Hand-over after the visit to the gripper-parts supplier

The customer sells spare and build-up parts for robot grippers under its own name and has them made under contract. It wants a 30 mm vacuum suction cup that screws into the gripper, 20,000 a year. Its users lift smooth plastic mouldings, some straight from the tool.

**What it has to do**
- Lift 1.7 kg slowly and straight at -0.7 bar, face level, with a safety factor of 2. Half of that in level moves at 5 m/s², a quarter with the face upright.
- Hold 16 N sideways on dry work.
- Work down to -0.95 bar and stay in one piece under a 70 N straight pull.
- Settle on faces up to 4° out of square.
- Sink no more than 3 mm as it grips, even if the robot pushes with 10 N. Nothing hard may touch the work.
- Take work at up to 120 °C and leave no dark marks. The mouldings are not painted or glued afterwards.

**What it fits**
- A G1/8 port to ISO 228-1, with 8 mm of thread and a 15 mm spot face. The gripper builder supplies a flat sealing ring, 10 x 13 x 1.5 mm.
- Fitters tighten to 5 N m at most, with open spanners 6 mm thick.
- The vacuum source draws up to 15 litres of free air a minute per cup.
- Port face to work, before gripping: 18 mm at most. The clear patch on the work is 35 mm across.
- Mass under 20 g, as several hang on a light arm.

**Upkeep**
The sealing face wears. Users want to renew it at the gripper without disturbing the seal at the port. Use is indoors and dry.

**Who makes it**
A general contract manufacturer: sheet-metal work, plastics and rubber moulding, machining, printing and assembly in house, with outside suppliers for castings, forgings, surface treatment and standard parts.

# The design

**1. What the lift asks of a 30 mm circle**

A 1.7 kg load weighs 16.7 N, so a safety factor of 2 asks for 33.4 N. At -0.7 bar (0.07 N/mm²) that takes 477 mm², a circle of 24.6 mm. The lip draws inward before it lets go, so I rate the cup on 25 mm: 491 mm² x 0.07 = 34 N. The margin is thin, and the skirt must be shaped to keep those 25 mm.

I take a friction of 0.5 on dry plastic for the other moves:
- Level, 0.85 kg at 5 m/s²: 8.3 N of weight plus 4.25 / 0.5 = 8.5 N makes 16.8 N, or 33.7 N with the factor of 2.
- Upright, 0.43 kg, also accelerated upward at 5 m/s²: 0.43 x 14.8 / 0.5 = 12.7 N, or 25 N with the factor.
- Sideways with nothing hanging: 34 x 0.5 = 17 N.

The worst pull on the joints is -0.95 bar over the whole lip circle: 707 mm² x 0.095 = 67 N. The 70 N in the brief covers it.

**2. A flat cup, because the work must not travel**

A bellows would follow tilted faces better. But a fold 5 mm high with two 1 mm walls closes by 3 mm before its lip has flattened at all, which uses up the whole allowance. A single flat skirt sinks less and is shorter.

**3. Two pieces, so that the port seal stays shut**

Rubber bonded to a metal stud gives a sure joint, but a worn lip then means unscrewing the stud. A hollow screw and washer clamping the rubber adds two loose pieces to every change of cup. I choose a headed metal spigot with a rubber cup buttoned over it. The worn cup peels off sideways by hand and the fitting stays in the port.

**4. Silicone for the cup, nickel-plated brass for the fitting**

Nitrile hardens in lasting use above about 100 °C and is usually black. Polyurethane softens sooner. Translucent silicone of 55 Shore A takes 120 °C and carries no carbon black. It can leave traces that spoil paint, which does not matter here.

The fitting is free-cutting brass C360. Aluminium would save over 7 g, but the mass limit does not need it, and brass turns with short chips and does not gall in an aluminium port.

**5. A button sized for 70 N**

The spigot has a 6 mm stem, 3 mm long, and an 11 mm head with a flat back. Inside its 0.4 mm rounding, the flat ring behind the head measures π/4 x (10.2² - 6²) = 53 mm², so 70 N presses on the silicone at 1.3 N/mm². A 9 mm head with the same rounding would leave 25 mm² and more than double the pressure.

The head tapers to a 5 mm nose, which enters the unstretched 5.5 mm neck. The neck then doubles in diameter to pass the head.

The seat is moulded smaller than the metal: neck 5.5 mm on a 6 mm stem, groove 10.5 mm on an 11 mm head, and 3.2 mm of rubber in a 3 mm space. That stretch is the seal, so no O-ring is needed.

**6. A skirt that is thick at the root and thin at the lip**

The working face is a cone of about 18°. The back is domed to an 18 mm radius. The wall is about 4.7 mm at the hub and 0.8 mm at the lip's edge, before a 0.3 mm rounding. The thick root keeps the lip from drawing in under load, and the thin edge follows the work. The seal is a flat, unbroken band 0.8 mm wide.

**7. Nubs and pads that end the stroke**

Without supports the skirt could seal against the work near the middle and lose suction area. Twelve nubs, 0.6 mm high on an 18.5 mm circle, keep air paths open beneath it.

Six 2 mm pads under the hub stand 2.2 mm above the free lip. With an estimated 0.3 mm of squeeze, the stroke ends at 2.5 mm. The metal nose starts 3.3 mm above the lip plane, so 0.8 mm remains between metal and work.

The gaps between pads are 3.25 mm wide and about 0.7 mm high at the pads' circle. Together they pass 14 mm², or about 8 mm² when squeezed, against 7.1 mm² in the bore.

**8. The port end**

- **Bore:** 3 mm. As suction begins, 15 l/min moves at 35 m/s, a velocity head of ½ x 1.2 x 35² = 735 Pa, about 1% of the working vacuum. On a sealed face the flow then dies away. A 1.5 mm bore would lose sixteen times as much.
- **Stud:** 6.5 mm long. With the ring in place 5 mm enters the port, and about four full turns engage.
- **Relief:** 8.3 mm across, so that the thread runs right home. At 5 N m it sees 16 x 5000 x 8.3 / (π x (8.3⁴ - 3⁴)) = 45 N/mm² in torsion. The preload, about 5000 / (0.2 x 9.73) = 2,570 N on 47 mm², adds 55 N/mm² of tension. Together they make √(55² + 3 x 45²) = 95 N/mm², against a yield strength of about 170 N/mm² at the least for half-hard C360 bar.
- **Sealing collar:** 12.8 mm across, square to the thread. A 10 mm conical foot centres the ring.
- **Hexagon:** 13 mm across flats and 4.5 mm high. With collar and ring there is 6.5 mm between port face and rubber, enough for the 6 mm spanner.

**9. Making 20,000 a year**

That is about 80 a day.
- **Fitting:** sawn from drawn 13 mm hexagon bar, so the flats need no milling. Turned in two chuckings, with collar and thread cut in the same one. Then tumbled and nickel plated. The stud's end is chamfered to 8.5 mm, just under the thread's root.
- **Cup:** a weighed ring of silicone pressed in a heated two-plate mould. Injection of liquid silicone would suit larger numbers; here a plain press tool keeps up. The mould parts at the lip's outer edge, so no flash crosses the sealing band. The 7.5 mm port stretches by 40% to strip off the 10.5 mm groove core.
- **Bought in:** only bar, silicone and plating. The product has no cables or hoses; vacuum comes through the port.

**10. Assembly and service**

1. Wash the fitting and blow out the bore.
2. Look through the cup against a light for tears, bubbles and flash.
3. Stand the fitting spigot up in a hexagonal nest and wet the neck with alcohol.
4. Push the cup on with a 16 x 13 mm tube, which bears just outside the pads, until the neck closes behind the head. I expect about 50 N.
5. Tug the cup to seat it. Check that the hub meets the hexagon all round, and let it dry.
6. Test for leaks on clean glass, then pack with the lip free.

In service the fitting stays in the port: peel the old cup off, wet the new one's neck and repeat steps 4 and 5 at the gripper.

**11. Check against the brief**

| Target | Verdict |
|---|---|
| 1.7 kg at -0.7 bar, factor 2 | 34 N against 33.4 N by calculation; to be tested |
| Half in level moves, a quarter upright | 33.7 N and 25 N needed against 34 N, at an assumed friction of 0.5, so the level move has almost no margin beyond the factor of 2; tipping by a load that stands far off the face is not worked out; to be tested |
| 16 N sideways | 17 N at a friction of 0.5; to be tested |
| -0.95 bar and 70 N pull | To be tested on moulded cups |
| 4° tilt | Across the lip the gap is 30 x tan 4° = 2.1 mm, within the 2.5 mm stroke; sealing to be tested |
| Sink under 3 mm, no hard contact | 2.5 mm, with 0.8 mm left; the squeeze is to be tested at -0.95 bar with the robot's 10 N push |
| 120 °C, no dark marks | Material suits; to be tested |
| G1/8 port, ring and spanner | Met: 5 mm of stud in 8 mm of thread, a 13 mm ring on the 15 mm spot face, 6.5 mm of room for a 6 mm spanner |
| 5 N m | Met, about 95 N/mm² from torsion and preload together, against about 170 N/mm² at yield |
| 15 l/min | About 1% velocity head in the bore as suction begins; time to grip to be tested |
| 18 mm from port face | Met, 16 mm with the ring |
| 35 mm patch | Met; fully flattened, the lip spreads to about 31 mm |
| Under 20 g | Met; rated 13 g. The volumes give nearer 14 g, about 11 g of it brass |
| Renewal at the gripper | Port seal untouched; push-on force to be tested |
| 20,000 a year | Both processes suit it: 80 a day is one every 6 minutes of an eight-hour shift, and the mould can have several cavities |

**Open before release**
- The button relies partly on friction. With a slippery joint I expect it to let go near 70 N, which leaves no margin, so it must dry before use. Unless pull tests with a wet neck show a margin, the head must be wider or the neck thicker.
- The lift rating rests on the 25 mm effective diameter, which only a pull test can confirm. Softer silicone lowers it. If the cup falls short, it needs a thicker skirt, since the lip is to stay 30 mm across.
- The skirt may also fold out of round, which the calculations do not cover. If it does so in the pull test, it needs a thicker wall.

design.py (build123d, millimetres) builds the pieces and their assembly, and ends with product, the parts list, where each made piece names the folder of its shop programs. Its other words: bodies: what moves as one, the first standing still; joins: how the copies of a body hold; joints: a tree, each at 0 in the pose drawn; holds_by: the pair that keeps a setting, or hand, or load; order: each copy with the way it comes from, and how far; show: about six seconds of the product at work; flexes: a piece that bends as the hinge; part_of: the larger machine; yearly: how many are made in a year; spec: the ratings, loads, sizes and flows of such a product; turn: leaves its place by turning; tools: tool points with their payload.

FILE: design.py
"""Flat vacuum suction cup, 30 mm: a silicone cup buttoned onto the headed spigot of a G1/8 fitting."""
from math import pi, radians, tan

from build123d import *


# Fitting: stud, G1/8 A to ISO 228-1
THREAD_D = 9.728
THREAD_PITCH = 0.907
STUD_L = 6.5  # the usual short pipe stud: about four turns engage
STUD_CHAMFER = 0.6
RELIEF_D = 8.3
RELIEF_W = 1.5  # from the collar to the thread's back chamfer
FOOT_D = 10  # 45 degree cone that centres the installer's 10 x 13 sealing ring
BORE_D = 3
EDGE_BREAK = 0.1

# Fitting: hexagon for a 13 mm spanner, with the round sealing collar on top
HEX_AF = 13
HEX_H = 4.5
HEX_CORNER_D = 14.8
HEX_CHAMFER_ANGLE = 15
COLLAR_D = 12.8
COLLAR_H = 0.5

# Fitting: spigot
STEM_D = 6
STEM_L = 3
HEAD_D = 11  # its flat back carries the pull
HEAD_H = 3.2
HEAD_RIM_H = 0.7
HEAD_R = 0.4  # no edge may cut the silicone
NOSE_D = 5  # tip of the lead-in cone, which enters the unstretched neck

# Cup
LIP_D = 30
LIP_T = 0.8
LIP_R = 0.3
LIP_BAND = 0.8  # flat sealing band
CUP_H = 9.5
HUB_D = 12.8
SKIRT_H = 7.5  # where the skirt meets the hub; the thick root keeps the lip from drawing in under load
SKIRT_R = 18  # dome of the skirt's back
BLEND_R = 2
CHAMBER_H = 3.4  # at the port's edge
PORT_D = 7.5  # stretches by less than half to strip off the mould's core
EDGE_R = 0.3  # on port and pads

# Cup: seat for the spigot, as moulded. It is smaller than the metal, and the stretch is the seal
NECK_D = 5.5
NECK_CHAMFER = 0.5
NECK_SQUEEZE = 0.2  # lengthwise, between head and hexagon
GROOVE_D = 10.5

# Cup: support nubs on the working face
NUB_COUNT = 12
NUB_CIRCLE_D = 18.5
NUB_D = 2
NUB_H = 0.6
NUB_ANGLE = 12  # from a corner of the hexagon

# Cup: pads under the hub end the stroke, keep the metal off the work, and leave the air a way to the port
PAD_COUNT = 6
PAD_CIRCLE_D = 10.5
PAD_D = 2
PAD_GAP = 2.2  # above the free lip
PAD_SQUEEZE = 0.3  # give of pads and hub at full vacuum with the robot pushing

# Ratings
VACUUM_BAR = 0.7
VACUUM_MAX_BAR = 0.95
SUCTION_D = 25  # effective diameter as the lip lets go
HOLDING_N = round(VACUUM_BAR / 10 * pi / 4 * SUCTION_D**2)
# The payload is for a slow, straight lift with the face level, at a safety factor of 2.
# Half of it holds in level moves at 5 m/s2, and a quarter with the face upright
PAYLOAD_KG = round(HOLDING_N / 9.81 / 2, 1)
SHEAR_N = 16  # where dry work begins to slip
PULL_OFF_N = 70  # more than full vacuum on the whole lip circle can pull
STROKE = PAD_GAP + PAD_SQUEEZE  # the skirt flattens onto its nubs until the pads bear on the work
TILT = 4

# Levels on the fitting, from the underside of the hexagon
COLLAR_Z = HEX_H + COLLAR_H
FOOT_Z = COLLAR_Z + (FOOT_D - RELIEF_D) / 2
RELIEF_Z = COLLAR_Z + RELIEF_W
THREAD_Z = RELIEF_Z + (THREAD_D - RELIEF_D) / 2
TOP_Z = COLLAR_Z + STUD_L
CORNER_Z = (HEX_CORNER_D - COLLAR_D) / 2 * tan(radians(HEX_CHAMFER_ANGLE))
HEAD_Z = -STEM_L
CONE_Z = HEAD_Z - HEAD_RIM_H
NOSE_Z = HEAD_Z - HEAD_H

# Levels on the cup, from the same face, on which the hub bears
LIP_Z = -CUP_H
ROOF_Z = LIP_Z + CHAMBER_H
ROOT_Z = LIP_Z + SKIRT_H
PAD_Z = LIP_Z + PAD_GAP


def rim(part, diameter, z):
    """The circular edges of that diameter at that level."""
    circles = part.edges().filter_by(GeomType.CIRCLE)
    return circles.filter_by(lambda e: abs(2 * e.radius - diameter) < 0.01 and abs(e.arc_center.Z - z) < 0.01)


def button(stem_d, head_d, top):
    """Half section of a stem with a conical head: the spigot, and its seat in the cup."""
    tip_r = (NOSE_D + head_d - HEAD_D) / 2
    with BuildSketch(Plane.XZ) as section:
        Polygon((0, top), (0, NOSE_Z), (tip_r, NOSE_Z), (head_d / 2, CONE_Z), (head_d / 2, HEAD_Z),
                (stem_d / 2, HEAD_Z), (stem_d / 2, top), align=None)
        fillet(section.vertices().group_by(Axis.X)[-1], HEAD_R)
    return section.sketch


def make_fitting():
    with BuildPart() as fitting:
        # Hexagon, its corners topped, and chamfered underneath
        with BuildSketch():
            RegularPolygon(HEX_AF / 2, 6, major_radius=False)
        extrude(amount=HEX_H)
        with BuildSketch(Plane.XZ):
            Polygon((0, 0), (COLLAR_D / 2, 0), (HEX_CORNER_D / 2, CORNER_Z), (HEX_CORNER_D / 2, HEX_H), (0, HEX_H), align=None)
        revolve(axis=Axis.Z, mode=Mode.INTERSECT)

        # Sealing collar
        with BuildSketch(Plane.XY.offset(HEX_H)):
            Circle(COLLAR_D / 2)
        extrude(amount=COLLAR_H)

        # Stud: conical foot, relief and thread
        with BuildSketch(Plane.XZ):
            Polygon((0, COLLAR_Z), (FOOT_D / 2, COLLAR_Z), (RELIEF_D / 2, FOOT_Z), (RELIEF_D / 2, RELIEF_Z),
                    (THREAD_D / 2, THREAD_Z), (THREAD_D / 2, TOP_Z), (0, TOP_Z), align=None)
        revolve(axis=Axis.Z)
        chamfer(rim(fitting, THREAD_D, TOP_Z), STUD_CHAMFER)

        # Spigot
        revolve(button(STEM_D, HEAD_D, 0), axis=Axis.Z)

        # Air passage
        Hole(BORE_D / 2)
        chamfer(rim(fitting, BORE_D, TOP_Z) + rim(fitting, BORE_D, NOSE_Z), EDGE_BREAK)
    return fitting.part


def make_cup():
    band, roof = Vector(LIP_D / 2 - LIP_BAND, LIP_Z), Vector(PORT_D / 2, ROOF_Z)
    lip, root = Vector(LIP_D / 2, LIP_Z + LIP_T), Vector(HUB_D / 2, ROOT_Z)
    with BuildPart() as cup:
        # Hub and domed skirt, which thins toward the lip over a conical working face
        with BuildSketch(Plane.XZ):
            with BuildLine():
                Polyline(root, (HUB_D / 2, NECK_SQUEEZE), (0, NECK_SQUEEZE), (0, ROOF_Z), roof, band, (LIP_D / 2, LIP_Z), lip)
                RadiusArc(root, lip, SKIRT_R)
            make_face()
        revolve(axis=Axis.Z)
        fillet(rim(cup, HUB_D, ROOT_Z), BLEND_R)
        fillet(rim(cup, LIP_D, LIP_Z + LIP_T), LIP_R)

        # Neck with its lead-in, and the groove for the head
        revolve(button(NECK_D, GROOVE_D, NECK_SQUEEZE), axis=Axis.Z, mode=Mode.SUBTRACT)
        chamfer(rim(cup, NECK_D, NECK_SQUEEZE), NECK_CHAMFER)

        # Port, from the chamber into the groove
        with BuildSketch(Plane.XY.offset(ROOF_Z)):
            Circle(PORT_D / 2)
        extrude(amount=CONE_Z - ROOF_Z, mode=Mode.SUBTRACT)
        fillet(rim(cup, PORT_D, ROOF_Z), EDGE_R)

        # Stop pads
        with BuildSketch(Plane.XY.offset(PAD_Z)):
            with PolarLocations(PAD_CIRCLE_D / 2, PAD_COUNT, NUB_ANGLE):
                Circle(PAD_D / 2)
        extrude(amount=ROOF_Z - PAD_Z)
        fillet(rim(cup, PAD_D, PAD_Z), EDGE_R)

        # Nubs: ball caps that stand square on the working face
        ball_r = (NUB_D**2 / 4 + NUB_H**2) / (2 * NUB_H)
        slope = (band - roof).normalized()
        inward = slope.rotate(Axis.Z, 90)
        centre = roof + slope * (NUB_CIRCLE_D / 2 - roof.X) / slope.X + inward * (ball_r - NUB_H)
        with PolarLocations(centre.X, NUB_COUNT, NUB_ANGLE), Locations(Location((0, 0, centre.Y), (0, inward.get_angle(Vector(0, 1)), 0))):
            Sphere(ball_r, arc_size2=0, align=None)
    return cup.part


if __name__ == "__main__":
    cup, fitting = make_cup(), make_fitting()
    assembly = Compound(children=[
        Location((0, 0, CUP_H)) * cup,  # Cup-1
        Location((0, 0, CUP_H)) * fitting,  # Fitting-1
    ])

product = {
    "name": "Flat vacuum suction cup, 30 mm, silicone, G1/8",
    "yearly": 20000,
    "part_of": "robot's vacuum gripper",  # which has the G1/8 port, its sealing ring, the valve and the vacuum source
    "pieces": {
        "Fitting": {"folder": "fitting", "material": "brass C360", "finish": "#7c8082 nickel",
                    "threads": [{"male": True, "d": THREAD_D, "pitch": THREAD_PITCH, "from": [0, 0, TOP_Z], "to": [0, 0, THREAD_Z]}]},
        "Cup": {"folder": "cup", "material": "silicone", "finish": "#a9afaa clear"},  # milky, translucent VMQ of 55 Shore A
    },
    "bodies": {"lip": ["Cup-1"], "hub": ["Fitting-1"]},  # the cup spans both: its lip lies on the work, its hub goes with the fitting
    "joins": [["Cup-1", "Fitting-1", "snap"]],  # the neck closes behind the head; a worn cup is peeled off by hand, and the fitting stays
    # Nothing is driven. The lip stays on the work, while hub, nubs and pads sink and tilt with the fitting.
    "joints": [{"name": "give", "type": "turn-slide", "on": "lip", "moves": "hub", "at": [0, 0, LIP_T],
                "axis": [0, 0, -1], "about": [0, 1, 0], "range": {"slide": [0, STROKE], "turn": [-TILT, TILT]},
                "flexes": "Cup-1", "holds_by": "load"}],  # the vacuum moves it, and the work ends its stroke
    "tools": [{"on": "Cup-1", "at": [0, 0, 0], "payload_kg": PAYLOAD_KG}],
    "order": [{"put": ["Fitting-1"]}, {"put": ["Cup-1"], "from": [0, 0, -1], "travel": CUP_H}],  # neck wetted; pushed on just outside the pads
    "show": [
        {"move": {"give.turn": TILT}, "seconds": 0.7},  # the skirt lets the lip settle on the work
        {"move": {"give.turn": -TILT}, "seconds": 1},
        {"move": {"give.turn": 0}, "seconds": 0.7},
        {"move": {"give.slide": STROKE}, "seconds": 1},  # vacuum draws the cup down onto its nubs and pads
        {"move": {"give.slide": STROKE}, "seconds": 1.6},  # it holds
        {"move": {"give.slide": 0}, "seconds": 1},  # vented, the skirt springs back
    ],
    "spec": {
        "size": [LIP_D, LIP_D, CUP_H + TOP_Z],
        "grams": 13,
        "mates": [["Fitting-1", "G1/8"]],
        "flows": [{"of": "air", "bar": -VACUUM_MAX_BAR, "in": [0, 0, CUP_H + NOSE_Z + 1], "out": [0, 0, CUP_H + TOP_Z - 1], "bore": BORE_D}],
        "loads": [{"on": "Cup-1", "newtons": PULL_OFF_N, "way": [0, 0, -1]}, {"on": "Cup-1", "newtons": SHEAR_N, "way": [1, 0, 0]}],
    },
}
